Hand-over after my visit to a hire firm that equips drain contractors. They want 20 pipe inspection sets a year. A set is a large camera crawler with a camera lift, a small camera crawler, and a flight case from which one operator drives either of them and records the picture.

**Pipes.** The small crawler takes 150, 200 and 250 mm bores, and the large one 300 to 600 mm. From 400 mm up the lens must reach the pipe's centreline. The operator knows the bore before he lowers anything in. Both cameras must look square at any point round the wall and make a full turn in 15 s.

**Driving.** At least 0.2 m/s. On wet pipe the large crawler should pull 30 N of tether and the small one 15 N.

**Abuse.** Sewers flood, so both crawlers must be IP68 at 1 bar. People press down on the raised camera, so the lift must take 100 N at its upper end without damage. The case stays in the van or under cover.

**Fitting in.** Tether drums exist already. They have two 24 V cores and two twisted pairs, and end in a six-pin plug for an M20 × 1.5 socket. One crawler is connected at a time. The case runs from 230 V at 170 W in steady work. They insist on a 17-inch picture and a keyboard for notes. Closed, the case must fit a van bay 650 mm wide, 550 mm deep and 550 mm high. The whole set, without the tether, stays under 40 kg.

**Upkeep.** The firm's own fitters must be able to renew shaft seals and bearings in their workshop.

**Price.** They will sign if a set costs us no more than about €11,000 in material, bought parts and labour. They won't pay separately for expensive tooling.

---

**Round pipes set the running gear**

I budget 8 kg for the large crawler, 4 kg for the small one and 22 kg for the case. That makes 34 kg.

Grip limits the pull before torque does. With a friction of 0.5 on wet pipe, 8 kg gives 39 N and 4 kg gives 20 N. That only just covers the 30 N and 15 N asked for, so every wheel has to drive.

For the large crawler I compare tracks with wheels. A flat track rides on its edge in a round pipe, while a wheel can have a tapered tread. I choose six wheels of Ø90 at 102 mm pitch. Only 12 mm is open between neighbouring tyres, so a displaced joint can't reach far up to the hull. Four wheels would leave 114 mm open.

The small crawler is harder. A body wide enough to stand well in a 250 pipe doesn't enter a 150 one. Its four Ø95 wheels, 129 mm over the tyres, measure 160 mm across their corners. So each wheel comes off with two screws, and behind it is a rubber track that fits the 150 bore. The track also carries the drive from one axle to the other. Chains inside would need room that a 60 mm wide hull with two motors doesn't have.

**Two motors in each hull**

The large hull is 128 mm wide with a 104 mm bay. Two Ø32 gearmotors, 102 mm long, can't lie across it in line, so they lie lengthwise. Each turns its rear axle through a 2:1 bevel pair, and 6 mm pitch chains drive the middle and front axles. At 3 N m a side the tyres could push with 2 × 3 / 0.045 = 133 N. The surplus over grip is for climbing joints. A milled bulkhead holds both motors, gives each pinion its own bearing, which eases the side load on the gearhead, and supports the inner ends of the two rear axles.

The small hull has two Ø22 gearmotors side by side, head to tail. One drives a front axle, the other the opposite rear axle. On the tracks the belt moves only 160 mm per turn of its pulley, which 62:1 gearheads would make 0.156 m/s. So I take 41:1: the pulleys turn at 525°/s and the belt runs at 0.23 m/s. On wheels the motors give 2 × 0.93 / 0.0475 = 39 N, still above the grip. The other two pulleys sit on eccentric carriers, which tension the tracks.

**Keeping a bar of water out**

There are ten axles to seal. I use the same kind of cartridge for all of them: a turned carrier with two ball bearings, a greased O-ring that holds pressure and a lip seal outside it that keeps grit away. A lip seal alone would hold pressure well from one side only, and the hulls may also be filled with air. With the wheel or pulley off and any set screws inside the hull slackened, three screws free a cartridge, so a fitter rebuilds it on the bench. The axles are 316 stainless, because sewer water would pit 303 under the seals.

One bar of air inside lifts the large deck with about 2.7 kN, or just under 200 N on average for its 14 screws.

**Setting the lens height**

In a 300 pipe the centre lies 130 mm above the lowest tread, in a 400 pipe 186 mm and in a 600 pipe 291 mm. A single arm would tip the camera as it rises, so I use a parallelogram with 250 mm between pivots. It moves from 3° to 75° and puts the lens 130 to 358 mm up. With the bar's pins 2 mm lower it would stop at 6°, 14 mm too high for a 300 pipe, and the camera would look about 5° off square at the sides.

A motor for the lift would add another sealed drive. The bore is known beforehand and the price is tight, so the lift is set by hand and held by friction. Disc springs press each side link between two washers with about 2.8 kN. Four faces × 2.8 kN × 6.5 mm × 0.2 give a good 14 N m. The raised parts, about 1.5 kg at 250 mm, need 3.7 N m.

With 100 N on top, the lift holds only when it stands steeper than about 61°. Lower down it slips until the bar rests on the clamp shaft. Even without friction, 115 N × 215 mm is 25 N m in the 14 mm square bar, which makes 54 MPa. The camera sits 137 mm ahead of the bar's pin, so the folded links also take 115 N × 137 mm / 11 mm = 1.4 kN in compression, 0.7 kN each. Pinned at both ends, each would buckle at about 1.1 kN. So it gives way without breaking.

**A head that turns without end**

Each camera swings ±90° in a fork, and the fork rolls endlessly on a hollow spindle with a slip ring inside. Both heads use the same roll unit and the same small 1000:1 gearmotors, which spares a second set of parts. At 32°/s a turn takes 11 s. A 1 kg head that is 10 mm out of balance needs 0.1 N m, and the roll drive is rated at 0.35 N m. Seal friction comes on top and must be measured.

Knocks are the real load. If the 4 kg crawler falls 230 mm and stops in 10 mm, its nose sees about 900 N. Small ball bearings would dent, so the spindle runs in a bronze bush 18 mm in bore and 15 mm long. The blow reaches its middle over 83 mm and presses its edge with about 115 MPa. Slip clutches in the roll and swing gears let go at about 0.55 N m, before the gearmotors suffer.

Wires to the camera pass through one hollow trunnion. A small board behind it reads the swing angle and the direction of gravity after the clutches, so the operator keeps the clock position even after a slip.

**What twenty a year allows**

Dies and injection moulds can't be paid back, and cast hulls would need patterns and leak checks for porosity. I mill the hulls from 6061 aluminium. The bays are 51 and 68 mm deep, so their corners have radii of 6.5 and 8.5 mm for stout cutters. Hubs, pulleys and carriers are turned, links are laser-cut, and the gear guards and cable tray are printed in PA12. The tyres need simple press moulds and are bonded on.

A moulded case would need a large tool too. Mine is 9 mm plywood in riveted aluminium edge profiles. The monitor, recording computer, supply, keyboard and joystick are bought and screwed or taped in, and a hatch at the back reaches fuses and plugs.

The open lid is a keyboard shelf, and unsupported it would let some 50 to 60 N on its front edge tip the case. So it has two feet like the case's own near that edge. For when it hangs over the edge of the van bay, a strap on each side of the case hooks into the back of the bay.

**Leads and assembly**

The tether's cores carry 24 V, one pair carries RS-485 and the other balanced video, so the picture shares no return with the motors. On the large crawler two cables leave the deck through glands and follow the lift with slack. Inside, a tray keeps leads off chains and gears, and service loops let lids and heads come away before they are unplugged.

The chain shoes and motors go into the hulls first, then the gears and the sprockets with their endless chains. The cartridges are pushed through them from outside. Boards, lids, heads and running gear follow; the small head goes in before its lid.

**Against the brief**

- Bores: met by geometry for 150 to 250 and 300 to 600 mm. On its tracks the small crawler fits in a circle of about 120 mm, and the large one in about 220 mm with the lift down. Changing to 150 means removing eight screws.
- Centreline from 400 mm: met, with 130 to 358 mm of lens height.
- View: both heads reach the whole wall, but they look square at it all round only from the centreline. Met for the large crawler, whose lens reaches the centre from 300 mm up. Missed for the small one: at the sides its camera is 16 to 28° off in its pipes, and I know no cheap cure.
- Full turn: 11 s at the rated speed, to be tested with the seals' friction.
- Speed: shown only with 24 V at the crawler. The large one makes 0.25 to 0.29 m/s, the small one about 0.44 m/s on wheels and 0.23 m/s on its tracks in a 150 pipe. How much speed the voltage drop in the tether takes must be worked out from its cores and length, and measured. If the tracks lose more than 14%, they need faster gearheads.
- Pull: to be tested. Slime may halve the grip, which leaves 20 and 10 N, too little. Tyres and tracks then need a grippier tread, as ballast alone would take the set past 40 kg.
- IP68 at 1 bar: to be tested by pressurising and dipping each crawler.
- 100 N on the lift: met without damage for a steady push, by calculation. At low angles it doesn't hold its height, and a push on the camera can tip the crawler forward. What the camera takes as it lands is still to be worked out.
- 170 W: met in steady work. Monitor 25, computer 40, drives 60 and camera head 12 make 137 W, or about 152 W at the inlet with a supply of 90% efficiency. With both drives at their current limit it briefly reaches about 180 W. The supply stays at 24 V, so the tether's loss comes out of the crawler's share and costs speed.
- Van bay: met, about 575 × 510 × 485 mm closed, with handles and the lid's feet.
- Mass: met at 34 kg by estimate.
- Tether: met, with the M20 × 1.5 six-pin socket on both crawlers.
- Picture and keyboard: met.
- Upkeep: met for shaft seals and bearings, though the cameras' swing seals lie behind their bearings, which need a small puller. Tyres and the large camera's windows are replaced with the part that they are bonded to.
- €11,000: not costed, so not shown. Parts, labour and the tyres' moulds must be priced before release. The hand-set lift, shared head drives, common cartridges and lack of large tooling serve it.

Some weak spots stay open. The small camera sits below the centre, by about 60 mm in a 250 pipe. There are no brakes, so holding on a slope relies on the gearing and shorted motors. Their hold must be calculated for the steepest pipe; if it is too little, the motors need brakes. I estimate the 3.3 V regulator at 121 °C of its 125 °C limit in a 50 °C pipe. With the lid over the edge of the van bay and the straps not hooked in, some 50 to 60 N on its front edge may still tip the case. Both figures need a test. So near its limit, the regulator must also give way to a cooler switching one, and the case needs a label that says to hook the straps in first; neither is in the model yet. The straps also need two lashing eyes at the back of the bay, which the hire firm has yet to agree to.

To the hire firm: can you accept a small camera that looks up to 28° off square at the sides, or should we work out the design and price of a raised head, which the model that follows doesn't have?

design.py (build123d, millimetres) builds the pieces and their assembly, and ends with product, the parts list, where each made piece names the folder of its shop programs. Its other words: bodies: what moves as one, the first standing still; joins: how the copies of a body hold; joints: a tree, each at 0 in the pose drawn; stops: copies that meet at the end of a range; loops: pins that close a linkage; couples: gears, screws, belts and cables; cables: drawn only; order: each copy with the way it comes from, and how far; show: about six seconds of the product at work; slings: cloth or cord fast to two bodies; yearly: how many are made in a year; spec: the ratings, loads, sizes and flows of such a product; drives: what moves each axis; tools: tool points with their payload. Part 1 of 5:

FILE: design.py
"""Pipe inspection set: a six-wheel crawler with a camera lift, a small tracked crawler, and their flight case."""

import math
from collections import defaultdict
from types import SimpleNamespace as Sizes

from build123d import *


# On each crawler x points forward, y to the left and z up, from the middle of its axles.
UP, DOWN, FRONT, REAR, LEFT, RIGHT = (0, 0, 1), (0, 0, -1), (1, 0, 0), (-1, 0, 0), (0, 1, 0), (0, -1, 0)
SIDES = (1, -1)
PITCH = {1.6: 0.35, 2: 0.4, 2.5: 0.45, 3: 0.5, 4: 0.7, 5: 0.8, 6: 1, 8: 1, 20: 1.5}  # M8 and M20 are the fine threads of the fittings
CLEARANCE = {1.6: 1.8, 2: 2.4, 2.5: 2.9, 3: 3.4, 4: 4.5, 5: 5.5}
LEAD_IN, CENTRE_HOLE_D = 0.4, 2.5
EDGE_BREAK = 0.3  # on the square outside edges of hulls and deck; the square-edged outside pieces of lift and heads are tumbled
PRESS, BEARING_PRESS = 0.02, 0.01  # dowel holes and bearing seats are so much under size
CORD, CORD_GROOVE_W, CORD_GROOVE_H = 2, 2.7, 1.5  # cover seals, squeezed by a quarter
RING_GROOVE_W, RING_GROOVE_H = 2, 1.15  # for O-rings of 1.5 cord
SHAFT_GROOVE_H, SHAFT_GAP = 1.3, 0.1  # round a turning shaft such a ring is squeezed 13%, in grease
RAMP = 30  # degrees; a seal passes the screw holes in a wider mouth, and this slope then closes it
GASKET_T, GASKET_GAP = 0.5, 0.4  # flat seals, free and squeezed
DOWEL_D, DOWEL_L, PRINT_T = 4, 10, 1.2  # the dowels of the motor brackets, and the walls of printed guards


def polar(radius, degrees):
    return radius * math.cos(math.radians(degrees)), radius * math.sin(math.radians(degrees))


def both(points, axis=1):
    """The points and their mirror images across a centre plane."""
    return [tuple(v * side if i == axis else v for i, v in enumerate(p)) for side in SIDES for p in points]


# Axle cartridge; z runs outward from the hull's side
AXLE_BEARING = Sizes(bore=10, race=12.9, outside=19, width=5)  # 6800, 840 N static
THIN_BEARING = Sizes(bore=10, race=11.6, outside=15, width=3)  # 6700, 430 N static
CARRIER_D, CARRIER_IN, SHORT_CARRIER_IN, CARRIER_FLANGE_D, CARRIER_FLANGE_T, CARRIER_NOSE_D, CARRIER_OUT = 25, 11, 7, 41, 3, 23, 12
CARRIER_SHOULDER_D, CARRIER_GROOVE_Z, AXLE_SHOULDER_Z, SHAFT_RING_AHEAD, END_PLAY = 16.5, -5, 5, 1.2, 0.05
CARRIER_SCREW_R, CARRIER_SCREW_ANGLES = 16.5, (0, 120, 240)
CARRIER_SCREWS = [(*polar(CARRIER_SCREW_R, a), CARRIER_FLANGE_T) for a in CARRIER_SCREW_ANGLES]
# The short carriers are eccentric: turned in their slots by a hook spanner, they set each track to 50 N a strand.
# They take up 1 of its length either way, and 1.6 with the screws in the next slots
ECCENTRIC, SLOT_TURN, SPANNER_NOTCH_D, SPANNER_NOTCH_ANGLES = 0.8, 40, 4, [a + 60 for a in CARRIER_SCREW_ANGLES]
AXLE_SEAL = Sizes(shaft=12, outside=19, width=3)
# The shoulder round an axle's hexagon is 48 mm2, so 5 kN in the wheel screw press the hub with 105 MPa
AXLE_HEX, AXLE_HEX_Z, AXLE_END_Z, HUB_END_Z, CLIP_D, CLIP_T, CLIP_GROOVE_W = 8, 12.5, 19.5, 19.8, 9.6, 1, 1.1
CLIP_LUG_D, CLIP_LUG_W, IDLER_RELIEF_D = 16.2, 7, 18.5  # DIN 471 10 x 1 over its lugs, and the room in which they turn behind an eccentric
KEY_W, KEY_L, KEY_SEAT_R, KEYWAY_R = 3, 10, 3.2, 6.4  # DIN 6885 A; 90 MPa on its flank at a stall
HUB_BOSS_D, HUB_LIP_T, HUB_LIP_H, WHEEL_WASHER_T = 22, 2, 2, 1.2

# Stock bevel pair, module 1, measured from the apex; the pinion runs in a bearing of its own in the motor's bracket
BEVEL_FACE, BEVEL_KEY_AT = 5.5, 11.5
BEVEL_PINION = Sizes(teeth=16, mate=32, bore=6, back=17, collar=11.5, shoulder=19, end=24, flat=2.5)
BEVEL_GEAR = Sizes(teeth=32, mate=16, bore=10, back=10, hub=19, end=17, screw=3, screw_at=13.5)
MOTOR_FACE, MOTOR_SHAFT_L, MOTOR_PILOT_H, BRACKET_FOOT_T = 29, 17, 2, 5
BRACKET_T = MOTOR_FACE - BEVEL_PINION.shoulder
LARGE_MOTOR = Sizes(d=32, gearhead=43, can_d=30, length=102, pilot=16, screw=3, screws=[polar(13, 90 * k) for k in range(4)], y=17, bearing=AXLE_BEARING)
SMALL_MOTOR = Sizes(d=22, gearhead=36, can_d=21, length=84, pilot=10, screw=2, screws=[polar(9.5, 90 + 120 * k) for k in range(3)], y=11.5,
                    bearing=THIN_BEARING)

# Large crawler
WHEEL_PITCH, WHEEL_R, WHEEL_IN, WHEEL_OUT, WHEEL_SEAT_D = 102, 45, 2, 19, 66
TREAD_FLAT, TREAD_EDGE_R, TREAD_GROOVES, TREAD_GROOVE = 7, 39.5, 28, 3
HULL_Y, HULL_NOSE, HULL_TAIL, HULL_TOP, HULL_BOTTOM, DECK_TOP = 64, 145, -146, 32, -29, 38
BEVEL_START, NOSE_TOP, NOSE_BOTTOM, CHIN_X, TAIL_CHAMFER, DECK_NOSE = 119, 25, -16, 129, 10, 129.5
NOSE_SLOPE = (DECK_TOP - NOSE_TOP) / (HULL_NOSE - BEVEL_START)
BAY_X, BAY_Y, BAY_FLOOR, BAY_R, NOSE_BOSS_X, NOSE_BOSS_Y, SEAL_LAND = 123, 52, -19, 6.5, 105, 34, 1.2
DECK_SCREWS = both([(99 - 53 * k, 60, DECK_TOP) for k in range(5)])
DECK_END_SCREWS = both([(113, 25, DECK_TOP), (-135, 25, DECK_TOP)])
DECK_PAD_X, DECK_PAD_Z, DECK_GLANDS = -104, 26, both([(-114, 35, DECK_TOP)])
SEAM_Y, SEAM_W, SEAM_DEPTH = 55, 0.6, 0.4  # the side plates are one with the hull, and their seams are grooves
SPROCKET_TEETH, CHAIN_PITCH, CHAIN_ROLLER, SPROCKET_W, SPROCKET_D, SPROCKET_HUB_D = 16, 6, 4, 2.6, 33.2, 20  # chain 04, 6 x 2.8
SPROCKET_R, CHAIN_ROWS, CHAIN_H, SPROCKET_Z, SPROCKET_BOSS_D = CHAIN_PITCH / 2 / math.sin(math.pi / SPROCKET_TEETH), 8.5, 5, -22.25, 15
SPROCKET_IN, SPROCKET_OUT = LARGE_MOTOR.y + BEVEL_GEAR.end - HULL_Y, -CARRIER_IN - CLIP_GROOVE_W  # from the bevel gear's back to the circlip
# Each chain runs over a trough, on a shoe. Shims moved from above its ear to below raise the shoe 8, which takes up 1.4 of slack
CHAINS = [(way * WHEEL_PITCH / 2, HULL_Y + SPROCKET_Z + way * CHAIN_ROWS / 2, -way) for way in (-1, 1)]  # x and y of its middle, side of the ear
TROUGH_L, TROUGH_W, TROUGH_DEPTH, TROUGH_SHIFT = 138, 13, 6, 0.5
SHOE_L, SHOE_Y, SHOE_CROWN, SHOE_EAR_Y, SHOE_EAR_T, SHIMS_H, SHOE_SCREWS = 32, (-4, 6.5), 3, (4, 13.8), 6, 8, both([(9, 10.5)], 0)
SHOES = [Pos(x, side * y, BAY_FLOOR) * Rot(0, 0, 90 - 90 * side * ear) for side in SIDES for x, y, ear in CHAINS]
# The bulkhead carries both motors and pinions, and its post the inner ends of both drive axles: no bearing takes over 480 N at a stall
BULKHEAD_X, BULKHEAD_Y, BULKHEAD_TOP = -WHEEL_PITCH + MOTOR_FACE, LARGE_MOTOR.y + LARGE_MOTOR.d / 2, 19
POST_REAR, POST_Y, POST_TOP, POST_BEARING_Y = -114.5, 6.5, 13, 1
BULKHEAD_SCREWS, BULKHEAD_DOWELS = [(x, 0, 11) for x in (-88, -78)], both([(-78, 26, BAY_FLOOR)])
# A tray keeps the leads above gears and chains, and their service loops in a well under the board
TRAY_T, TRAY_PLAY, WELL_X, WELL_Y, FENCE_X, FENCE_Z, TRAY_NOTCH = 1.5, 0.5, 8, 29, 30.5, 10, (-103, 5)
TRAY_SCREWS, TRAY_FOOT_SCREWS = both([(-78, 28, BULKHEAD_TOP + TRAY_T)]), both([(92, 24, BAY_FLOOR + TRAY_T)])
LARGE_TAIL = Sizes(socket=(HULL_TAIL, 0, -4), eye=(HULL_TAIL, 0, 22), valve=(HULL_TAIL, 30, 4), wall=-HULL_TAIL - BAY_X)

# Control board, under the lid of either crawler
BOARD_L, BOARD_W, BOARD_T, BOARD_HOLES, BOARD_POST_D = 76, 40, 1.6, both(both([(34, 16)]), 0), 7
LARGE_BOARD_X, END_PLUG_X, MOTOR_PLUG_X, MOTOR_PLUG_Y, PLUG_TOP = 65, 34, 18, 15.5, 7.3  # tether plug behind, head plug ahead

LINK_L, LINK_W, LINK_T, PIVOT_D, BAR_W, BAR_PIN_D, BUSH_D, LINK_BUSH_D = 250, 16, 3, 8, 14, 6, 8, 10
LIFT_ANGLE, LIFT_HIGHEST = 61, 75
LINK_PIVOT, BAR_OFFSET = (-72, 51), (-36, 9.1)  # so high, the bar lets the lens down to the centre of a 300 pipe
BAR_PIVOT = (LINK_PIVOT[0] + BAR_OFFSET[0], LINK_PIVOT[1] + BAR_OFFSET[1])
LIFT_LOWEST = math.degrees(math.asin((BAR_W + PIVOT_D) / 2 / math.hypot(*BAR_OFFSET)) - math.atan2(BAR_OFFSET[1], -BAR_OFFSET[0]))  # the bar lies on the shaft
FOOT_FRONT, FOOT_REAR, FOOT_Y, FOOT_TOP, FOOT_SLOT_Y, FOOT_SLOT_Z = -62, -122, 24, 66, 7.2, 50
FOOT_FLANGE_REAR, FOOT_FLANGE_Y, FOOT_FLANGE_T = -102, 44, 4
FOOT_SCREWS = both([(x, 37, DECK_TOP + FOOT_FLANGE_T) for x in (-96, -85)])
FOOT_TOP_SCREWS, COUNTERBORE_D = both([(x, 15.5, FOOT_TOP - 5) for x in (-99, -89.5)]), 7.5
# Three nested disc springs a side press with 2.8 kN on two friction faces: 14 N m when wet, against 3.7 N m of weight
FRICTION_T, LOCK_PLATE_L, LOCK_PLATE_T, DISC_SPRING_T, DISC_SPRING_CONE, DISC_SPRINGS = 1, 20, 2, 0.9, 0.1, 3
SPRING_STACK_H, CLAMP_SHAFT_Y, CLAMP_THREAD_L, CLAMP_PITCH = DISC_SPRINGS * DISC_SPRING_T + DISC_SPRING_CONE, 44.5, 13, 1.25
STOP_PIN_D, STOP_PIN_L, STOP_PIN_ALONG = 6, 16, 7
STOP_PIN = tuple(p + a + b for p, a, b in zip(LINK_PIVOT, polar(STOP_PIN_ALONG, LIFT_HIGHEST), polar((LINK_W + STOP_PIN_D) / 2, LIFT_HIGHEST + 90)))
LINK_Y = FOOT_Y + FRICTION_T
STOP_PIN_IN = STOP_PIN_L - FRICTION_T - LINK_T

# Roll unit of both heads; z runs forward from the face that it sits in
# The spindle turns in one long greased bronze bush, which has no races to dent. 900 N on the nose of the small head press it with 115 MPa,
# and bend the spindle with 160 MPa
ROLL_BUSH = Sizes(bore=18, outside=22, length=15, press=0.03, play=0.08)  # pressed in, it keeps 0.05 of this play
ROLL_SEAL = Sizes(shaft=20, outside=26, width=4)
ROLL_D, ROLL_IN, ROLL_FLANGE_D, ROLL_FLANGE_T, ROLL_MOUTH_D, ROLL_MOUTH_L = 40, 20, 45, 2, 41.5, 7.5
ROLL_LOCK_Z, ROLL_LOCK_R, ROLL_DIMPLE_D, ROLL_GROOVE_Z, ROLL_SHOULDER_Z = -4.2, 19.2, 4.2, -13, -6
ROLL_CLUTCH_Z, SPINDLE_END_Z, SPINDLE_BORE, THRUST_PLATE_D, THRUST_PLATE_T = ROLL_SHOULDER_Z - ROLL_BUSH.length - END_PLAY, -29, 5.5, 21, 1
SPINDLE_FLANGE_D, SPINDLE_FLANGE_Z, SPINDLE_FACE_Z, SPINDLE_PILOT_D, SPINDLE_FRONT_Z, SPINDLE_SCREW_R = 37, 2.5, 5.5, 15.5, 8.5, 14.5
SPUR_MODULE, SPUR_W, SPUR_BACKLASH, PINION_TEETH, GEAR_TEETH = 0.5, 3, 0.05, 15, 40
ROLL_MOTOR_X, ROLL_HUB_L = SPUR_MODULE * (PINION_TEETH + GEAR_TEETH) / 2, 0.5
MOUNT_D, MOUNT_L, MOUNT_FLOOR, MOUNT_ROOM_D, MOUNT_SCREW_R, MOUNT_GROMMET_D = 39, 12, 2, ROLL_BUSH.outside + 0.1, 16, 6
SLIP_RING_D, SLIP_RING_L, ROTOR_SLEEVE_D = 12.5, 19.5, 3.5
SLIP_RING_Z = SPINDLE_FRONT_Z + 0.1 - RING_GROOVE_H  # an O-ring between it and the fork holds it on its shoulder
N20_SCREW_R, N20_BOSS_D, N20_L, N20_SHAFT_D, N20_FLAT, N20_SHAFT_L, ROLL_SHAFT_L = 4.5, 4, 24, 3, 1, 10, 6  # the roll motor's shaft is cut short

# Slip clutches: a nut and a disc spring press each head gear between two steel faces. Set to 0.55 N m, above the drive's own peak,
# they let a knock put 0.21 N m on the gearmotor and 130 MPa on its pinion
CLUTCH_PLATE_T = 0.5
ROLL_CLUTCH = Sizes(d=9, pitch=0.75, flats=8, outside=18, spring_t=0.45, spring_h=0.7, nut=12, nut_h=2)  # 200 N
SWING_CLUTCH = Sizes(d=7, pitch=0.5, flats=6, outside=14, spring_t=0.5, spring_h=0.65, nut=10, nut_h=1.6)  # 260 N
ROLL_GEAR_Z = ROLL_CLUTCH_Z - THRUST_PLATE_T - ROLL_HUB_L - SPUR_W

# The head motors' shafts only turn their pinions, by a D socket with play. The tooth force, 59 N when a clutch slips, goes from the roll pinion
# into a pin in the carrier, and from the swing pinion into two ball bearings in the fork; z runs from the motor's face
PINION_BEARING = Sizes(bore=6, race=8.2, outside=13, width=5)  # 686, 440 N static against 110 N
SOCKET_PLAY, PINION_PIN_L, PINION_PIN_IN, SCREW_ROOM_D, SCREW_ROOM_H = 0.05, 12, 6.8, 12.4, 2
ROLL_PINION = Sizes(hub=5.6, start=2.6, socket=6.2, teeth=ROLL_GEAR_Z + ROLL_IN + MOUNT_L, width=SPUR_W, bore=3.05, collar=5, end=MOUNT_L - 0.15)
SWING_PINION = Sizes(hub=PINION_BEARING.bore - 0.01, start=MOUNT_FLOOR + SCREW_ROOM_H, socket=8.5, teeth=MOUNT_FLOOR + SCREW_ROOM_H + 2 * PINION_BEARING.width,
                     width=3.5, bore=3.2)

# Heads; the origin is where the roll axis (x) crosses the swing axis (y)
CHEEK_T, CHEEK_WALL, CAMERA_GAP, FORK_BORE_D, FORK_BEHIND, FORK_AHEAD = 10.5, 6.5, 0.5, 16, 12.5, 10
# Each cheek cover is screwed down metal to metal, over an O-ring in a groove round the pocket, which it squeezes 23%
GEAR_ROOM, MOTOR_ROOM_D, COVER_SEAL_LAND, SWING_MOTOR_Z = 0.7, FORK_BORE_D + 1, 0.8, CHEEK_WALL - SWING_PINION.teeth
IDLER_PIN_D, IDLER_PIN_IN, IDLER_W, WINDOW_T, LENS_D, LENS_L, MODULE_W, MODULE_L = 3, 4.2, 3.5, 3, 12, 4.5, 19, 11
LENS_RING_D, LENS_RING_T, HOOD_T, HOOD_GAP = 16, 2, 2, 1.3  # a hood of sponge rubber, squeezed 35% by about 8 N, shuts the lamps' light off the lens
MODULE_SCREWS, MODULE_THREAD_L = both([(7.5, 7.5)], 0), 5.5  # they hold the camera upright in its lamp board
# Trunnions and what lies in the cheeks; z runs outward from a cheek's inner face
TRUNNION_D, TRUNNION_SEAT_Z, TRUNNION_NECK_D, TRUNNION_NECK_L, TRUNNION_TIP_Z, TRUNNION_COLLAR_D = 8, -2.4, 6.7, 1.5, -8, 11.4
# A cone in the camera's side leads the neck's O-ring into its bore, and then seats and centres the trunnion
NECK_SEAT_D, NECK_CONE_L = 8.2, -TRUNNION_SEAT_Z - CAMERA_GAP
NECK_MOUTH_D = NECK_SEAT_D + 2 * NECK_CONE_L * math.tan(math.radians(RAMP))
TRUNNION_BORE, TRUNNION_SLOT_W, CABLE_BUSH_L, SWING_RING_Z, SWING_RING_W, MAGNET_T = 5, 1.5, 16, 0.8, 1.9, 1.5
SWING_GEAR_Z, SWING_GEAR_WEB, GEAR_TRUNNION_END, COVER_RELIEF_D, COVER_RELIEF = CHEEK_WALL + 0.7, 0.8, 10.8, 18, 0.8
HEAD_BOARD_X, HEAD_BOARD_W, HEAD_BOARD_T, HEAD_BOARD_HOLES, BOARD_POCKET_X, BOARD_POCKET_W = (-34.5, -9.5), 20.4, 0.8, both([(-21, 7.3)]), -37, 22


def head_sizes(idler_teeth, **sizes):
    idler = -SPUR_MODULE * (GEAR_TEETH + idler_teeth) / 2
    motor = idler - SPUR_MODULE * (idler_teeth + PINION_TEETH) / 2
    return Sizes(idler_teeth=idler_teeth, idler=idler, motor=motor, rear=motor - FORK_BEHIND, seat=motor - FORK_BEHIND - SPINDLE_FACE_Z, **sizes)


LARGE_HEAD = head_sizes(56, gap=26.5, height=29, nose=29, facet=17, cover=3, edge=2, screws=both([(12, 19), (-22, 23), (-46, 19)]))
SMALL_HEAD = head_sizes(42, gap=22, height=21, nose=15.5, facet=8, cover=2, edge=0.5, screws=both([(x, 17) for x in (5, -18, -41)]))
CAMERA_Y, CAMERA_Z, CAMERA_FRONT, FRAME_T, FACE_T = LARGE_HEAD.gap - CAMERA_GAP, 30, 29.5, 3, 2
# Lens and lamps each have a glass of their own, sealed into the window frame with polyurethane glazing sealant. The frame's ledges carry them against
# the water, and the face plate against the air inside
PANE_T, PANE_BOND, PANE_LEDGE = 2, 0.3, 1
LENS_STACK_H = BOARD_T + LENS_RING_T + HOOD_GAP  # from a lamp board's ledge to the glass
LAMP_ROOM, LAMP_LEDGE_X, CAMERA_ROOM, CAMERA_ROOM_X = 45, CAMERA_FRONT + GASKET_GAP + FRAME_T - PANE_T - LENS_STACK_H, 28, -20
FACE_SCREWS = both([(y, 26.5) for y in (-18, 0, 18)]) + both([(22.5, 0)], 0)
LAMP_SCREWS, LAMP_PLUG_Y = [(17.5, 8.5), (-17.5, -8.5)], -11.6
LAMP_ROW_Z, LAMP_PITCH, LAMP_SLOT_L, LAMP_SLOT_W, LAMP_SLOT_R, LENS_HOLE_D = 17.5, 15, 44, 9, 1.6, 19
HOUSING_REAR, HOUSING_Z, HOUSING_CHAMFER, HOUSING_BORE_L, LUG_R, LUG_Y = -128, 30, 5, 62, 9, 20  # behind the head
HEAD_PIVOT, HOUSING_GLANDS, HOUSING_VALVE, HEAD_PLUG_AT = (-101, -21), both([(HOUSING_REAR, 9, 11)]), (-112, 0, -HOUSING_Z), (-104, -10, 0)
SERVICE_LOOP_X, SERVICE_LOOP_R = -110, 9.5  # a turn in each lead lets the head's plug come 28 out of the housing's mouth
HEAD_BAR_PIVOT = (HEAD_PIVOT[0] + BAR_OFFSET[0], HEAD_PIVOT[1] + BAR_OFFSET[1])
CAN_D, CAN_REAR, CAN_FRONT, CAN_CHAMFER, CAN_THREAD_D = 2 * (SMALL_HEAD.gap - CAMERA_GAP), -13, 17, 3, 40
CAN_BORE_D, LAMP_RING_D, CAN_SEAT_X, CAN_WINDOW_D, RING_NUT_BORE = 28, 33, 10.6, 38.4, 35
CAN_LEDGE_X = CAN_SEAT_X + GASKET_GAP - LENS_STACK_H
CLOCK_PIN = Sizes(d=2, length=6, inside=4.2, r=15.65, angle=-45)  # in the can's ledge and a notch of the lamp ring
SMALL_SWING = 35

# Small crawler
SMALL_AXLE_X, SMALL_WHEEL_R, SMALL_TYRE_R, SMALL_SEAT_D, KNOBS = 77.5, 47.5, 43, 63, 24
TRACK_IN, TRACK_W, PULLEY_IN, PULLEY_OUT, DISC_T = 5.25, 12, 3.5, 17.5, 15
# With the wheels off, the wall of a 150 pipe pushes each track inward, against its pulleys' flanges; screwed rings keep it from running off outward
PULLEY_FLANGE_D, PULLEY_FLANGE_T, TRACK_RING_T, PULLEY_PILOT_Z, WASHER_ROOM_D = 58, 1.5, 2, 22, 16
TRACK_RING_SCREWS, KEY_HOLE_AT, KEY_HOLE_D = [polar(16, a) for a in (100, 280)], polar(CARRIER_SCREW_R, 160), 5  # a key reaches the eccentric's screws
TRACK_PITCH, PULLEY_TEETH, PULLEY_R, TRACK_R, LUG_TIP_R, TRACK_LUGS = 10, 16, 24.5, 30, 37, 30  # T10 belt
DISC_SCREWS, DISC_SCREW_SEAT = [polar(15, a) for a in (40, 220)], 9
SMALL_Y, SMALL_TOP, SMALL_BOTTOM, SMALL_FRONT, SMALL_TAIL, SMALL_CHAMFER = 30, 50, -30, 112, -115, 9
SMALL_NOSE, SMALL_NOSE_Y, SMALL_NOSE_Z = 135, 23, 30
SMALL_BAY_X, SMALL_BAY_Y, DRIVE_BAY_Y, MOTOR_BAY_X, MOTOR_BAY_Y, SMALL_FLOOR, SMALL_BAY_R, NOSE_BORE_L = 97, 21.5, 18, 57, 24, -18, 8.5, 43.5
LID_X, LID_Y, LID_Z, LID_POST_H, LID_GROOVE_Z, LID_STEP_Z, LID_RELIEF = 99, 24.5, 37, 4, 38.5, 42.8, 0.7
LID_SCREWS = [(x, SMALL_Y, 45.5) for x in (37, 18, -1, -57)]
LID_EYES = both([(70, 0, SMALL_TOP)], 0)  # M6 for two eye bolts, which draw the lid and let the crawler down level
BRACKET_X, BRACKET_Y, BRACKET_TOP = SMALL_AXLE_X - MOTOR_FACE, (-1.5, SMALL_BAY_Y - 0.3), 17.5
BRACKET_SCREWS, BRACKET_DOWELS = [(x, -7, SMALL_FLOOR + BRACKET_FOOT_T) for x in (43, 58)], [(42.5, 15, SMALL_FLOOR), (50.5, -7, SMALL_FLOOR)]
GUARD_SCREWS = [(BRACKET_X + BRACKET_T / 2, y, BRACKET_TOP + PRINT_T) for y in (2.5, 10.5)]  # a guard keeps the leads out of each bevel pair
GUARD_RIM_Y, GUARD_HUB_R, GUARD_PINION_X, GUARD_BOTTOM = (-0.2, 7.2), 11.5, 68, -10
SMALL_TAIL_FITTINGS = Sizes(socket=(SMALL_TAIL, 0, 0), eye=(SMALL_TAIL, 0, 31), valve=(SMALL_TAIL, -17.5, 21),
                            wall=-SMALL_TAIL - SMALL_BAY_X)  # eye and valve

# Axles: how far each reaches into its hull, its carrier's depth, and the middles of its keys; clip: where a second circlip backs the gear
AXLE = Sizes(inside=0.5 - SPROCKET_IN, carrier=CARRIER_IN, keys=[SPROCKET_Z], clip=None)
DRIVE_AXLE = Sizes(inside=HULL_Y - 0.5, carrier=CARRIER_IN, keys=[SPROCKET_Z, LARGE_MOTOR.y + BEVEL_KEY_AT - HULL_Y], clip=None)
SMALL_DRIVE_AXLE = Sizes(inside=36.5, carrier=CARRIER_IN, keys=[BEVEL_KEY_AT - SMALL_MOTOR.y - SMALL_Y], clip=BEVEL_GEAR.end - SMALL_MOTOR.y - SMALL_Y)
IDLER_AXLE = Sizes(inside=10.5, carrier=SHORT_CARRIER_IN, keys=[], clip=None)

# Flight case, as it stands: x across, y from its front rim to its back
CASE_X, CASE_DEPTH, CASE_BOTTOM, CASE_TOP, PLY, WALL = 270, 400, 38, 478, 9, 1.5
ANGLE_LEG, RIM_LEG, TRIM_LEG, RIVET_D, RIVET_LINE, RIM_LINE, CORNER = 22, 20, 12, 4, 16.5, 11, 26
RIM_W, GRIP = PLY + 2 * WALL, PLY + WALL
FLUTE_PITCH, FLUTE_W, FLUTE_DEPTH = 4, 1.6, 0.3  # the ribbed faces of the extrusions
PLY_X, INSIDE_X, CASE_FLOOR, CASE_CEILING, CASE_BACK = CASE_X - WALL, CASE_X - GRIP, CASE_BOTTOM + GRIP, CASE_TOP - GRIP, CASE_DEPTH - GRIP
HINGE_R, HINGE_L, HINGE_LEAF, HINGE_KNUCKLES, LID_RIM_Z = 3, 360, 32, 12, 102
HINGE_Z = CASE_BOTTOM + HINGE_R
HINGE_Y = HINGE_Z - LID_RIM_Z - 0.5
LEDGE_Y, LID_REAR, LID_FRONT = HINGE_Y + HINGE_R + 0.5, HINGE_Y - 8, HINGE_Y - CASE_TOP + HINGE_Z
SIDE_RIM_L = LID_REAR - LID_FRONT
SHELF_Z, BAFFLE_Y, STRIP_Y, STRIP_FLANGE, SILL_W, SILL_T, SHEET_R = 136, 52, 25, 30, 30, 3, 1.5
MONITOR_AT, MONITOR_W, MONITOR_H, MONITOR_T, SCREEN_W, SCREEN_H, VESA = (-35, BAFFLE_Y, 311), 364, 300, 40, 338, 270, 100
MONITOR_BUTTONS = range(98, 163, 16)
PANEL_AT, PANEL_W, PANEL_H, PANEL_T = (194, BAFFLE_Y, 300), 88, 256, 2
VIDEO_AT, DIMMER_AT, TETHER_AT, INLET_AT = (-7, 71), (-7, 14), (-7, -36), (-7, -90)
EARTH_AT, EARTH_LUG_T = (-7, -62), 0.8  # on a patch that is kept free of paint
PANEL_SCREWS, TETHER_SCREWS, INLET_SCREWS = both(both([(38, 120)]), 0), both(both([(11.5, 11.5)]), 0), [(-9.5, 13), (9.5, -13)]
DRIVE_AT, DRIVE_W, DRIVE_H, SPEAKERS, SPEAKER_D, START_AT = (-117, 88), 146, 41, [(124, 101), (173, 101)], 38, (-217, 92)
STRIP_CABLE_AT, STRIP_SCREW_Y, STRIP_SCREWS, DESK_CABLE_Z = (228, 122), 19, (75, 110), 62
PACKER_T, CLINCH_D = 3, 5.4  # on its packers the strip clears the rims, so that it unscrews and the equipment comes out
STRIP_X, STRIP_Z = INSIDE_X - PACKER_T, (CASE_FLOOR + SILL_T + 3, SHELF_Z - WALL - 3)
HATCH_X, HATCH_Z, HATCH_LAP, HATCH_T, TEE_NUT_D = 205, (86, 430), 22, 6, 5.5  # the opening in the back, to fuses, plugs and monitor screws
HATCH_SCREWS = both([(HATCH_X + 13, CASE_BACK + PLY + HATCH_T, z) for z in (HATCH_Z[0] - 13, sum(HATCH_Z) / 2, HATCH_Z[1] + 13)], 0)
GROMMET_D, BUTTON_HOLE_D, JOYSTICK_HOLE_D, STOP_HOLE_D = 12, 7.4, 24, 12.4
COMPUTER, SUPPLY, FUSE = (-195, 80, 30, 250), (100, 215, 120, 335), (110, 170, 350, 368)
COMPUTER_SCREWS, SUPPLY_SCREWS = [(x, y) for x in (-170, 55) for y in (70, 220)], [(157, y) for y in (150, 300)]
FUSE_SCREWS = [(x, 359) for x in (120, 160)]
SHELF_CABLE_AT, BAFFLE_CABLE_AT = (150, 95), (-35, 200)
FOAM, FOAM_BASE_T, FOAM_TOP_T, KEYBOARD = (-256, 126, LID_FRONT + GRIP + 3, -238), 25, 12, (-221, 96, -465, -308)
DIVIDER_W, DIVIDER_H = 10, 25
DESK, DESK_Z, DESK_FLANGE, PAD = (130, 250, -452, -240), 75, 20, (-22, 192, -180, -94)
JOYSTICK_AT, JOYSTICK_SCREW, STOP_AT, DESK_BUTTONS = (190, -350), 16, (190, -424), [(163, -356), (217, -356), (190, -386)]
LATCH_ALONG, HANDLE_AT, CORD_CLEATS, FEET = 288, (200, 280), [(345, 366), (345, 90)], both([(222, -30), (222, 350)], 0)
STRAP_AT, STRAP_HOLES, LID_FEET = (290, 430), [(12, 0), (-2, 0)], both([(190, -444)], 0)  # the lid's feet clear its edge angle and the desk's rivets
LATCH_HOLES, STRIKE_HOLES, HANDLE_HOLES, CORD_CLEAT_HOLES = both([(0, 12)]), both([(12, 0)], 0), both([(27, 48), (-27, 48)]), [(-10, 0)]
ANGLES = {"Depth angle": (CASE_DEPTH - RIM_LEG - CORNER, (-150, 150), (-120, 120)), "Width angle": (2 * (CASE_X - CORNER), (-222, -135, 0, 135, 222),
        (-200, 200)),
          "Height angle": (CASE_TOP - CASE_BOTTOM - 2 * CORNER, (-170, 170), (-140, 140)), "Cleat": (300, (-125, 125), (-95, 95))}  # length, holes in each leg
BRACE_HOLE, BRACE_W, CORNER_R = 22, 18, 8  # a round-ended brace ties each mitre of the rims
CROSS_RIM_HOLES, SIDE_RIM_HOLES = (BRACE_HOLE - CASE_X, CASE_X - BRACE_HOLE), (126, 247, SIDE_RIM_L - BRACE_HOLE)
CORNER_HOLE, LID_CORNER_HOLE = 17, (19, 32)
SHELF_RIM_HOLES, SILL_HOLES = (-200, 200), (-200, 200)
LID_STAY_HOLE, CASE_STAY_HOLE = SIDE_RIM_HOLES[:2]
SIDE_RIM_DRILLED = (*SIDE_RIM_HOLES, *(LATCH_ALONG + v for _, v in LATCH_HOLES))

# Where the crawlers stand
LARGE = Pos(464, -246, WHEEL_R) * Rot(0, 0, -91)
SMALL = Pos(27, 86, CASE_TOP - WALL + SMALL_WHEEL_R) * Rot(0, 0, 212)


# Features that many pieces share
BELOW, ABOVE = (Align.CENTER, Align.CENTER, Align.MAX), (Align.CENTER, Align.CENTER, Align.MIN)


def facing(point, out, x_dir=None):
    return Location(Plane(point, x_dir=x_dir, z_dir=out))


def side_plane(y):
    """A sketch plane with x and z as its coordinates; it looks toward -y."""
    return Plane.XZ.offset(-y)


def outline(points, plane=Plane.XY):
    with BuildSketch(plane) as sketch:
        Polygon(*points, align=None)
    return sketch.sketch


def turn(*points, x=0.0, mode=Mode.ADD):
    """Revolves a half section of (radius, z) points about z, or about an axis beside it."""
    revolve(outline([(x + r, z) for r, z in points], Plane.XZ), Axis((x, 0, 0), UP), mode=mode)


def rod(d, z0, z1, at=(0, 0), mode=Mode.ADD):
    with Locations((*at, z0)):
        Cylinder(d / 2, z1 - z0, align=ABOVE, mode=mode)


def block(x0, x1, y0, y1, z0, z1, mode=Mode.ADD):
    with Locations(((x0 + x1) / 2, (y0 + y1) / 2, (z0 + z1) / 2)):
        Box(abs(x1 - x0), abs(y1 - y0), abs(z1 - z0), mode=mode)


def hexagon(across, z0, z1, mode=Mode.ADD):
    with BuildSketch(Plane.XY.offset(z0)) as sketch:
        RegularPolygon(across / 2, 6, major_radius=False, rotation=30)
    extrude(sketch.sketch, z1 - z0, mode=mode)


def drill(points, out, d, depth):
    with Locations(*[facing(p, out) for p in points]):
        Cylinder(d / 2, depth, align=BELOW, mode=Mode.SUBTRACT)


def tap(points, out, d, depth, drilled=None):
    """A thread, and its core hole beyond."""
    drill(points, out, d, depth)
    drill(points, out, d - PITCH[d], drilled or depth + 2 * PITCH[d])


def cone(points, out, d, depth):
    """A countersink or lead-in of 90 degrees, d across at its mouth."""
    with Locations(*[facing(p, out) for p in points]):
        Cone(d / 2 - depth, d / 2, depth, align=BELOW, mode=Mode.SUBTRACT)


def countersink(points, out, d, depth):
    """For an ISO 10642 screw."""
    drill(points, out, CLEARANCE[d], depth)
    cone(points, out, 2.24 * d, (2.24 * d - CLEARANCE[d]) / 2)


def seat(points, out, d, depth):
    """A fitting bore with its lead-in."""
    drill(points, out, d, depth)
    cone(points, out, d + 2 * LEAD_IN, LEAD_IN)


def flank_edges(part):
    """The edges round its outermost left and right faces."""
    flanks = part.faces().sort_by(Axis.Y)
    return flanks[0].edges() + flanks[-1].edges()


def tail_edges(part):
    """The lower and the upper edge across its rear face."""
    return part.edges().filter_by(Axis.Y).group_by(Axis.X)[0].sort_by(Axis.Z)


def ramp_height(relief):
    return relief / math.tan(math.radians(RAMP))


def keyway(z0, z1):
    block(0, KEYWAY_R, -KEY_W / 2, KEY_W / 2, z0, z1, mode=Mode.SUBTRACT)


def clutch_flats(clutch, z0, z1):
    for side in SIDES:
        block(side * clutch.flats / 2, side * clutch.d, -clutch.d, clutch.d, z0, z1, mode=Mode.SUBTRACT)


def half_tooth(radius, teeth, module, backlash):
    """Half the angle that a 20-degree involute tooth spans at this radius."""
    involute = lambda a: math.tan(a) - a
    base = module * teeth / 2 * math.cos(math.radians(20))
    return (math.pi / 2 - backlash / module) / teeth + involute(math.radians(20)) - involute(math.acos(min(base / radius, 1)))


def spur_teeth(teeth, z0, width):
    """A spur gear with a tooth on +x."""
    pitch_r = SPUR_MODULE * teeth / 2
    radii = (pitch_r - 1.3 * SPUR_MODULE, pitch_r, pitch_r + SPUR_MODULE)
    flank = [polar(r, math.degrees(half_tooth(r, teeth, SPUR_MODULE, SPUR_BACKLASH))) for r in radii]
    other = [(x, -y) for x, y in flank]
    with BuildSketch() as tooth:
        with BuildLine():
            ThreePointArc(*flank)
            ThreePointArc(flank[2], (radii[2], 0), other[2])
            ThreePointArc(*other)
            Line(other[0], flank[0])
        make_face()
    with BuildSketch(Plane.XY.offset(z0)) as gear:
        Circle(pitch_r - 1.25 * SPUR_MODULE)
        with PolarLocations(0, teeth):
            add(tooth.sketch)
    extrude(gear.sketch, width)


def plate(sketch, thickness):
    with BuildPart() as part:
        extrude(sketch, thickness)
    return part.part


def ring(bore, outside, width):
    with BuildPart() as part:
        rod(outside, 0, width)
        rod(bore, 0, width, mode=Mode.SUBTRACT)
    return part.part


# Standard parts
def screw_size(standard):
    return tuple(float(v) for v in standard.split("M")[1].split("x"))


def make_screw(standard):
    d, length = screw_size(standard)
    with BuildPart() as part:
        rod(d, -length, 0)
        top = 0
        if "10642" in standard:
            turn((0, 0), (1.12 * d, 0), (d / 2, -0.62 * d), (0, -0.62 * d))
        elif "4762" in standard:
            rod({1.6: 3, 2: 3.8, 2.5: 4.5, 3: 5.5, 4: 7}[d], 0, top := d)
        elif "7380" in standard:
            rod(1.9 * d, 0, top := 0.55 * d)
            fillet(part.edges().group_by(Axis.Z)[-1], 0.45 * d)
        hexagon(0.55 * d, top - 0.4 * d, top, mode=Mode.SUBTRACT)
    return part.part


def make_nut(d, across, height):
    with BuildPart() as part:
        hexagon(across, 0, height)
        rod(d, 0, height, mode=Mode.SUBTRACT)
    return part.part


def make_dowel(d, length):
    with BuildPart() as part:
        rod(d, 0, length)
        chamfer(part.edges().filter_by(GeomType.CIRCLE), 0.3)
    return part.part


def make_o_ring(bore, cord):
    with BuildPart() as part:
        Torus((bore + cord) / 2, cord / 2)
    return part.part


def make_inner_ring(bearing):
    return ring(bearing.bore, bearing.race, bearing.width)


def make_outer_ring(bearing):
    return ring(bearing.race + 0.4, bearing.outside, bearing.width)


def make_lip_seal(seal):
    r, rim, width = seal.shaft / 2, seal.outside / 2, seal.width
    with BuildPart() as part:
        turn((r + 0.6, 0), (rim, 0), (rim, width), (rim - 1, width), (rim - 1, 1.2), (r + 1.4, 1.2), (r + 1.2, width - 0.5), (r + 0.4, width - 0.5),
             (r - 0.1, width - 1.1), (r + 0.6, 1.2))
    return part.part


def make_circlip():
    with BuildPart() as part:
        rod(CLIP_LUG_D, 0, CLIP_T)
        block(0, CLIP_LUG_D, -CLIP_LUG_W / 2, CLIP_LUG_W / 2, 0, CLIP_T, mode=Mode.INTERSECT)
        rod(12.8, 0, CLIP_T)
        rod(CLIP_D, 0, CLIP_T, mode=Mode.SUBTRACT)
        block(0, CLIP_LUG_D, -0.8, 0.8, 0, CLIP_T, mode=Mode.SUBTRACT)
    return part.part


def make_key():
    with BuildPart() as part:
        with BuildSketch(Plane.YZ.offset(KEY_SEAT_R)):
            SlotOverall(KEY_L, KEY_W, rotation=90)
        extrude(amount=KEY_W)
    return part.part


def make_cord_seal(path, cord=CORD):
    with BuildPart() as part:
        with BuildSketch(Plane(path @ 0, z_dir=path % 0)):
            Circle(cord / 2)
        sweep(path=path)
    return part.part


def make_disc_spring():
    with BuildPart() as part:
        turn((4.1, SPRING_STACK_H), (8, SPRING_STACK_H - DISC_SPRING_CONE), (8, 0), (4.1, DISC_SPRING_CONE))
    return part.part


def make_clutch_spring(clutch):
    bore, rim = clutch.d / 2 + 0.1, clutch.outside / 2
    with BuildPart() as part:
        turn((bore, clutch.spring_h), (rim, clutch.spring_t), (rim, 0), (bore, clutch.spring_h - clutch.spring_t))
    return part.part


def make_gland():
    with BuildPart() as part:
        rod(8, -6, 12)
        hexagon(11, 0, 3)
        hexagon(11, 4.5, 11)
        turn((0, 11), (5.4, 11), (3.6, 14), (0, 14))
        rod(5, -6, 14, mode=Mode.SUBTRACT)
    return part.part


def make_tether_socket():
    with BuildPart() as part:
        turn((6, -12), (10, -12), (10, 0), (14, 0), (14, 36), (12.5, 38), (10.5, 38), (10.5, 48), (9, 50), (7.5, 50), (7.5, 40), (0, 40), (0, -6), (6, -6))
        with Locations((0, 0, 40)), PolarLocations(4.5, 6):
            Cylinder(0.7, 6, align=ABOVE)
    return part.part


def make_towing_eye():
    with BuildPart() as part:
        rod(6, -9, 0)
        rod(14, 0, 4)
        with Locations(facing((0, 0, 11.5), FRONT)):
            Torus(7.5, 2.5)
    return part.part


def make_air_valve():
    with BuildPart() as part:
        rod(8, -7, 0)
        hexagon(10, 0, 4)
        rod(7.7, 4, 9)
        rod(9.5, 9, 18)
    return part.part


def bevel_teeth(gear, *hub):
    """The toothed cone, and behind it a hub of these (radius, z) points."""
    cone_angle, length = math.atan2(gear.teeth, gear.mate), math.hypot(gear.teeth, gear.mate) / 2
    toe, virtual = 1 - BEVEL_FACE / length, gear.teeth / math.cos(cone_angle)
    at = lambda share, h: (share * (length * math.sin(cone_angle) + h * math.cos(cone_angle)),
                           share * (length * math.cos(cone_angle) - h * math.sin(cone_angle)))
    flank = []
    for h in (-1.25, -0.5, 0, 0.5, 1.2):
        radius = virtual / 2 + h
        angle = math.pi / virtual - half_tooth(radius, virtual, 1, 0.1)
        flank.append((radius * math.sin(angle), radius * math.cos(angle) - virtual / 2))
    gap = flank + [(-t, h) for t, h in reversed(flank)]
    gap = Solid.make_loft([Wire.make_polygon([(at(share, h)[0], share * t, at(share, h)[1]) for t, h in gap]) for share in (toe - 0.1, 1.1)], ruled=True)
    turn((0, at(toe, -1.6)[1]), at(toe, -1.6), at(toe, 1), at(1, 1), at(1, -1.6), (at(1, -1.6)[0], gear.back), *hub, (0, gear.end))
    with Locations(Rot(0, 0, 180 / gear.teeth if gear.teeth < gear.mate else 0)), PolarLocations(0, gear.teeth):
        add(gap, mode=Mode.SUBTRACT)


def d_bore(d, flat, length):
    with BuildSketch() as bore:
        Circle(d / 2)
        with Locations((flat, 0)):
            Rectangle(d, d, align=(Align.MIN, Align.CENTER), mode=Mode.SUBTRACT)
    extrude(bore.sketch, length, mode=Mode.SUBTRACT)


def make_bevel_pinion():
    gear, hub = BEVEL_PINION, AXLE_BEARING.bore / 2 + 0.005
    with BuildPart() as part:
        bevel_teeth(gear, (gear.collar / 2, gear.back), (gear.collar / 2, gear.shoulder), (hub, gear.shoulder), (hub, gear.end))
        d_bore(gear.bore, gear.flat, gear.end)
    return part.part


def make_bevel_gear():
    gear = BEVEL_GEAR
    with BuildPart() as part:
        bevel_teeth(gear, (gear.hub / 2, gear.back), (gear.hub / 2, gear.end))
        seat([(0, 0, gear.end)], UP, gear.bore, gear.end)
        keyway(0, gear.end)
        drill([(gear.hub / 2, 0, gear.screw_at)], FRONT, gear.screw, gear.hub / 2)
    return part.part


def make_gearmotor(motor):
    with BuildPart() as part:
        rod(motor.d, -motor.gearhead, 0)
        rod(motor.can_d, 9 - motor.length, -motor.gearhead)
        rod(motor.can_d - 2, -motor.length, 9 - motor.length)
        rod(motor.pilot, 0, MOTOR_PILOT_H)
        drill([(0, 0, MOTOR_PILOT_H)], UP, BEVEL_PINION.bore + 0.1, 14)
        drill([(*p, 0) for p in motor.screws], UP, motor.screw, 6)
    return part.part


def make_motor_shaft(d, flat, inside, length):
    with BuildPart() as part:
        rod(d, -inside, length)
        block(flat, d, -d, d, 2.5, length, mode=Mode.SUBTRACT)
    return part.part


def make_n20_motor():
    with BuildPart() as part:
        rod(12, -N20_L, -9)
        block(-5, 5, -6, 6, -N20_L, 0, mode=Mode.INTERSECT)
        block(-5, 5, -6, 6, -9, 0)
        rod(N20_BOSS_D, 0, 0.7)
        drill([(0, 0, 0.7)], UP, 3.1, 6.8)
        drill(both([(0, N20_SCREW_R, 0)]), UP, 1.6, 3)
    return part.part


def make_slip_ring():
    with BuildPart() as part:
        rod(SLIP_RING_D - 0.05, -SLIP_RING_L, 0)
        drill([(0, 0, -SLIP_RING_L)], DOWN, 5.05, 15)
    return part.part


def make_slip_ring_rotor():
    """Its leads run in a sleeve through the spindle to a grommet in the mount, which keeps it from turning and lets it float."""
    with BuildPart() as part:
        rod(5, -SLIP_RING_L - 4, 14.9 - SLIP_RING_L)
        rod(ROTOR_SLEEVE_D, -SLIP_RING_Z - ROLL_IN - MOUNT_L - 1, -SLIP_RING_L)
    return part.part


def make_head_plug():
    with BuildPart() as part:
        block(-6, 6, -2.2, 2.2, -8.5, 8.5)
        block(-1, 5, -3.2, -2.2, -2, 2)
    return part.part


def make_camera_module():
    with BuildPart() as part:
        block(-MODULE_W / 2, MODULE_W / 2, -MODULE_W / 2, MODULE_W / 2, -MODULE_L, 0)
        rod(LENS_D, 0, LENS_L)
        with Locations((0, 0, LENS_L + 9)):
            Sphere(10, mode=Mode.SUBTRACT)
        drill([(*p, 0) for p in MODULE_SCREWS], UP, 2, MODULE_THREAD_L)
    return part.part


def make_chain():
    runs = round(WHEEL_PITCH / CHAIN_PITCH)
    half = [(SPROCKET_R, CHAIN_PITCH * k - WHEEL_PITCH / 2) for k in range(runs)]
    half += [(x, y + WHEEL_PITCH / 2) for x, y in (polar(SPROCKET_R, 360 * k / SPROCKET_TEETH) for k in range(SPROCKET_TEETH // 2))]
    pins = half + [(-x, -y) for x, y in half]
    links = [Pos((a[0] + b[0]) / 2, (a[1] + b[1]) / 2) * Rot(0, 0, math.degrees(math.atan2(b[1] - a[1], b[0] - a[0]))) for a,
             b in zip(pins, pins[1:] + pins[:1])]
    with BuildPart() as part:
        for first, z, thickness, height in ((0, 1.45, 0.9, CHAIN_H), (1, 2.35, 0.9, 4.4)):
            with BuildSketch(Plane.XY.offset(z), Plane.XY.offset(-z - thickness)):
                with Locations(*links[first::2]):
                    SlotCenterToCenter(CHAIN_PITCH, height)
            extrude(amount=thickness)
        with Locations(*pins):
            Cylinder(CHAIN_ROLLER / 2, 2.9)
    return part.part


def round_track(share, radius):
    """The place at this share of the track's length from the middle of its upper run, with x pointing out of the loop."""
    arc, run = PULLEY_TEETH * TRACK_PITCH / 2, 2 * SMALL_AXLE_X
    laps, way = divmod(run / 2 + share * 2 * (arc + run), arc + run)
    return Rot(0, 0, 180 * laps) * Pos(0, min(way, run) - SMALL_AXLE_X) * Rot(0, 0, 180 * max(way - run, 0) / arc) * Pos(radius, 0)

def make_track():
    teeth = PULLEY_TEETH + round(4 * SMALL_AXLE_X / TRACK_PITCH)
    with BuildPart() as part:
        with BuildSketch():
            SlotCenterToCenter(2 * SMALL_AXLE_X, 2 * TRACK_R, rotation=90)
            SlotCenterToCenter(2 * SMALL_AXLE_X, 2 * PULLEY_R, rotation=90, mode=Mode.SUBTRACT)
            with Locations(*[round_track(k / teeth, PULLEY_R) for k in range(teeth)]):
                Polygon((0.5, -2.83), (0.5, 2.83), (-2.5, 1.75), (-2.5, -1.75), align=None)
            with Locations(*[round_track(k / TRACK_LUGS, TRACK_R) for k in range(TRACK_LUGS)]):
                Polygon((-1, -6), (LUG_TIP_R - TRACK_R, -2), (LUG_TIP_R - TRACK_R, 2), (-1, 6), align=None)
        extrude(amount=TRACK_W)
    return part.part


# Axle cartridge
def sealed_bore(seal, face, shoulder):
    """A carrier's bore from its wet face inward. A lip seal turns the grit away; behind it, in grease, an O-ring holds the pressure both ways."""
    lip, neck, groove, ring_z = (seal.outside - BEARING_PRESS) / 2, seal.shaft / 2 + SHAFT_GAP, seal.shaft / 2 + SHAFT_GROOVE_H, shoulder + SHAFT_RING_AHEAD
    return [(lip + LEAD_IN, face), (lip, face - LEAD_IN), (lip, face - seal.width), (neck, face - seal.width), (neck, ring_z + RING_GROOVE_W),
            (groove, ring_z + RING_GROOVE_W), (groove, ring_z), (neck, ring_z)]


def carrier(inside, eccentric=0.0):
    """Its spigot lies so far off the axle, toward +x."""
    r, groove, bore, neck = CARRIER_D / 2 - 0.02, CARRIER_D / 2 - RING_GROOVE_H, AXLE_BEARING.outside / 2, AXLE_SEAL.shaft / 2 + SHAFT_GAP
    relief, clear, stop = CARRIER_SHOULDER_D / 2, AXLE_SHOULDER_Z + LEAD_IN, AXLE_SHOULDER_Z + END_PLAY
    turn((0, 0), (CARRIER_FLANGE_D / 2, 0), (CARRIER_FLANGE_D / 2, CARRIER_FLANGE_T), (CARRIER_NOSE_D / 2, CARRIER_FLANGE_T), (CARRIER_NOSE_D / 2, CARRIER_OUT),
         (0, CARRIER_OUT))
    turn((0, -inside), (r - LEAD_IN, -inside), (r, LEAD_IN - inside), (r, CARRIER_GROOVE_Z), (groove, CARRIER_GROOVE_Z), (groove, CARRIER_GROOVE_Z + RING_GROOVE_W),
         (r, CARRIER_GROOVE_Z + RING_GROOVE_W), (r, 0), (0, 0), x=eccentric)
    turn((0, CARRIER_OUT), *sealed_bore(AXLE_SEAL, CARRIER_OUT, AXLE_SHOULDER_Z), (neck, clear), (relief, clear), (relief, stop), (bore, stop),
         (bore, LEAD_IN - inside), (bore + LEAD_IN, -inside), (0, -inside), mode=Mode.SUBTRACT)


def make_carrier():
    with BuildPart() as part:
        carrier(CARRIER_IN)
        countersink(CARRIER_SCREWS, UP, 3, CARRIER_FLANGE_T)
    return part.part


def make_short_carrier():
    with BuildPart() as part:
        carrier(SHORT_CARRIER_IN, ECCENTRIC)
        with BuildSketch():
            for a in CARRIER_SCREW_ANGLES:
                SlotArc(Edge.make_circle(CARRIER_SCREW_R, Plane((ECCENTRIC, 0, 0)), a - SLOT_TURN, a + SLOT_TURN), CLEARANCE[3])
            with Locations(*[polar(CARRIER_FLANGE_D / 2, a) for a in SPANNER_NOTCH_ANGLES]):
                Circle(SPANNER_NOTCH_D / 2)
        extrude(amount=CARRIER_FLANGE_T, mode=Mode.SUBTRACT)
    return part.part


def spacer(carrier_in):
    """It lies between the inner rings, so that they are pressed onto the axle without loading the balls."""
    return ring(AXLE_BEARING.bore + 0.1, 12.5, AXLE_SHOULDER_Z + carrier_in - 2 * AXLE_BEARING.width)


def make_spacer():
    return spacer(CARRIER_IN)


def make_short_spacer():
    return spacer(SHORT_CARRIER_IN)


def clip_grooves(sizes):
    """The inner edge of each circlip's groove."""
    return [-sizes.carrier - CLIP_GROOVE_W] + ([sizes.clip] if sizes.clip else [])


def axle(sizes):
    shank, race, land, end = AXLE_BEARING.bore / 2 - 0.015, AXLE_BEARING.bore / 2 + 0.005, AXLE_SEAL.shaft / 2, -sizes.inside
    with BuildPart() as part:
        turn((0, end), (shank - LEAD_IN, end), (shank, end + LEAD_IN), (shank, -sizes.carrier), (race, -sizes.carrier), (race, AXLE_SHOULDER_Z),
             (land, AXLE_SHOULDER_Z), (land, AXLE_HEX_Z - 0.5), (land - 0.25, AXLE_HEX_Z), (0, AXLE_HEX_Z))
        hexagon(AXLE_HEX - 0.05, AXLE_HEX_Z, AXLE_END_Z)
        tap([(0, 0, AXLE_END_Z)], UP, 5, 10.5)
        for z in clip_grooves(sizes):
            turn((CLIP_D / 2, z), (land, z), (land, z + CLIP_GROOVE_W), (CLIP_D / 2, z + CLIP_GROOVE_W), mode=Mode.SUBTRACT)
        if sizes.keys:
            with BuildSketch(Plane.YZ.offset(KEY_SEAT_R)):
                with Locations(*[(0, z) for z in sizes.keys]):
                    SlotOverall(KEY_L, KEY_W - PRESS, rotation=90)
            extrude(amount=KEY_W, mode=Mode.SUBTRACT)
            cone([(0, 0, end)], DOWN, CENTRE_HOLE_D, CENTRE_HOLE_D / 2)
    return part.part


def make_axle():
    return axle(AXLE)


def make_drive_axle():
    return axle(DRIVE_AXLE)


def make_small_drive_axle():
    return axle(SMALL_DRIVE_AXLE)


def make_idler_axle():
    return axle(IDLER_AXLE)


def axle_seats(xs, y, depth, z=0.0, relief=CARRIER_SHOULDER_D):
    """The floor of a seat stops the inner bearing's outer ring."""
    out, centres = (0, math.copysign(1, y), 0), [(x, y, z) for x in xs]
    seat(centres, out, CARRIER_D, depth + END_PLAY)
    drill(centres, out, relief, depth + 3)
    tap([(x + v, y, z + u) for x in xs for u, v, _ in CARRIER_SCREWS], out, 3, 5.8)


def tail_fittings(tail):
    tap([tail.socket], REAR, 20, 14.5, tail.wall + 6)
    tap([tail.valve], REAR, 8, 9, tail.wall + 6)
    tap([tail.eye], REAR, 6, 10.5)


# Large crawler
def hull_bay(grow=0.0, z=HULL_TOP):
    with BuildSketch(Plane.XY.offset(z)) as sketch:
        Rectangle(2 * BAY_X, 2 * BAY_Y)
        with Locations((BAY_X, 0)):
            Rectangle(2 * (BAY_X - NOSE_BOSS_X), 2 * NOSE_BOSS_Y, mode=Mode.SUBTRACT)
        fillet(sketch.vertices(), BAY_R)
        if grow:
            offset(amount=grow)
    return sketch.sketch


def hull_side(y=0.0):
    seam_x = BEVEL_START + (DECK_TOP - HULL_TOP) / NOSE_SLOPE
    return outline([(HULL_TAIL, HULL_TOP), (seam_x, HULL_TOP), (HULL_NOSE, NOSE_TOP), (HULL_NOSE, NOSE_BOTTOM), (CHIN_X, HULL_BOTTOM),
                    (HULL_TAIL + TAIL_CHAMFER, HULL_BOTTOM), (HULL_TAIL, HULL_BOTTOM + TAIL_CHAMFER)], side_plane(y))


def nose_seam(y):
    """The skin of the nose, from the deck's edge round to the chin."""
    below = (2 * CHIN_X - HULL_NOSE, 2 * HULL_BOTTOM - NOSE_BOTTOM)
    with BuildSketch(side_plane(y)) as core:
        Polygon((BEVEL_START, DECK_TOP), (HULL_NOSE, NOSE_TOP), (HULL_NOSE, NOSE_BOTTOM), below, (2 * HULL_TAIL, below[1]), (2 * HULL_TAIL, DECK_TOP),
                align=None)
        offset(amount=-SEAM_DEPTH, kind=Kind.INTERSECTION)
    return hull_side(y) - core.sketch


def shoe_screws(z):
    return [(shoe * Pos(*p, z)).position for shoe in SHOES for p in SHOE_SCREWS]


def make_hull():
    with BuildPart() as part:
        extrude(hull_side(), HULL_Y, both=True)
        chamfer([*flank_edges(part), tail_edges(part)[-1]], EDGE_BREAK)
        extrude(hull_bay(), BAY_FLOOR - HULL_TOP, mode=Mode.SUBTRACT)
        extrude(hull_bay(SEAL_LAND + CORD_GROOVE_W) - hull_bay(SEAL_LAND), -CORD_GROOVE_H, mode=Mode.SUBTRACT)
        with BuildSketch(Plane.XY.offset(BAY_FLOOR)):
            with Locations(*both([(x, y + ear * TROUGH_SHIFT) for x, y, ear in CHAINS])):
                SlotOverall(TROUGH_L, TROUGH_W)
        extrude(amount=-TROUGH_DEPTH, mode=Mode.SUBTRACT)
        for side in SIDES:
            axle_seats((-WHEEL_PITCH, 0, WHEEL_PITCH), side * HULL_Y, CARRIER_IN)
            extrude(nose_seam(side * SEAM_Y), SEAM_W / 2, both=True, mode=Mode.SUBTRACT)
        tap([(x, y, HULL_TOP) for x, y, _ in DECK_SCREWS], UP, 3, 7)
        tap([(x, y, HULL_TOP) for x, y, _ in DECK_END_SCREWS], UP, 4, 7.2)
        tap([(x, y, BAY_FLOOR) for x, y, _ in BULKHEAD_SCREWS], UP, 4, 6.2)
        tap(shoe_screws(0), UP, 3, 6.8)
        tap([(x, y, BAY_FLOOR) for x, y, _ in TRAY_FOOT_SCREWS], UP, 3, 7.3)
        drill(BULKHEAD_DOWELS, UP, DOWEL_D - PRESS, DOWEL_L / 2 + 1)
        tail_fittings(LARGE_TAIL)
    return part.part


def board_posts(x, z0, z1):
    with Locations(*[(x + u, v, z0) for u, v in BOARD_HOLES]):
        Cylinder(BOARD_POST_D / 2, z1 - z0, align=ABOVE)
    tap([(x + u, v, z0) for u, v in BOARD_HOLES], DOWN, 3, 7.2)


def make_deck():
    with BuildPart() as part:
        extrude(outline([(HULL_TAIL, HULL_TOP), (DECK_NOSE, HULL_TOP), (DECK_NOSE, DECK_TOP - NOSE_SLOPE * (DECK_NOSE - BEVEL_START)), (BEVEL_START, DECK_TOP),
                         (HULL_TAIL, DECK_TOP)], Plane.XZ), HULL_Y, both=True)
        chamfer([*flank_edges(part), *tail_edges(part)], EDGE_BREAK)
        with BuildSketch(Plane.XY.offset(DECK_PAD_Z)):  # takes the screws of the lift
            with Locations(((FOOT_FRONT + DECK_PAD_X) / 2, 0)):
                RectangleRounded(FOOT_FRONT - DECK_PAD_X, 2 * FOOT_FLANGE_Y, 6)
        extrude(amount=HULL_TOP - DECK_PAD_Z)
        board_posts(LARGE_BOARD_X, DECK_PAD_Z, HULL_TOP)
        countersink(DECK_SCREWS, UP, 3, DECK_TOP - HULL_TOP)
        countersink(DECK_END_SCREWS, UP, 4, DECK_TOP - HULL_TOP)
        tap([(x, y, DECK_TOP) for x, y, _ in FOOT_SCREWS + FOOT_TOP_SCREWS], UP, 4, 8.1)
        drill(DECK_GLANDS, UP, 8, DECK_TOP - HULL_TOP)
    return part.part


def motor_screws(motor, side):
    """The face screws that are used; the bulkhead's post covers each large motor's fourth."""
    return [(u, side * v) for u, v in motor.screws[:3]] if motor is LARGE_MOTOR else motor.screws
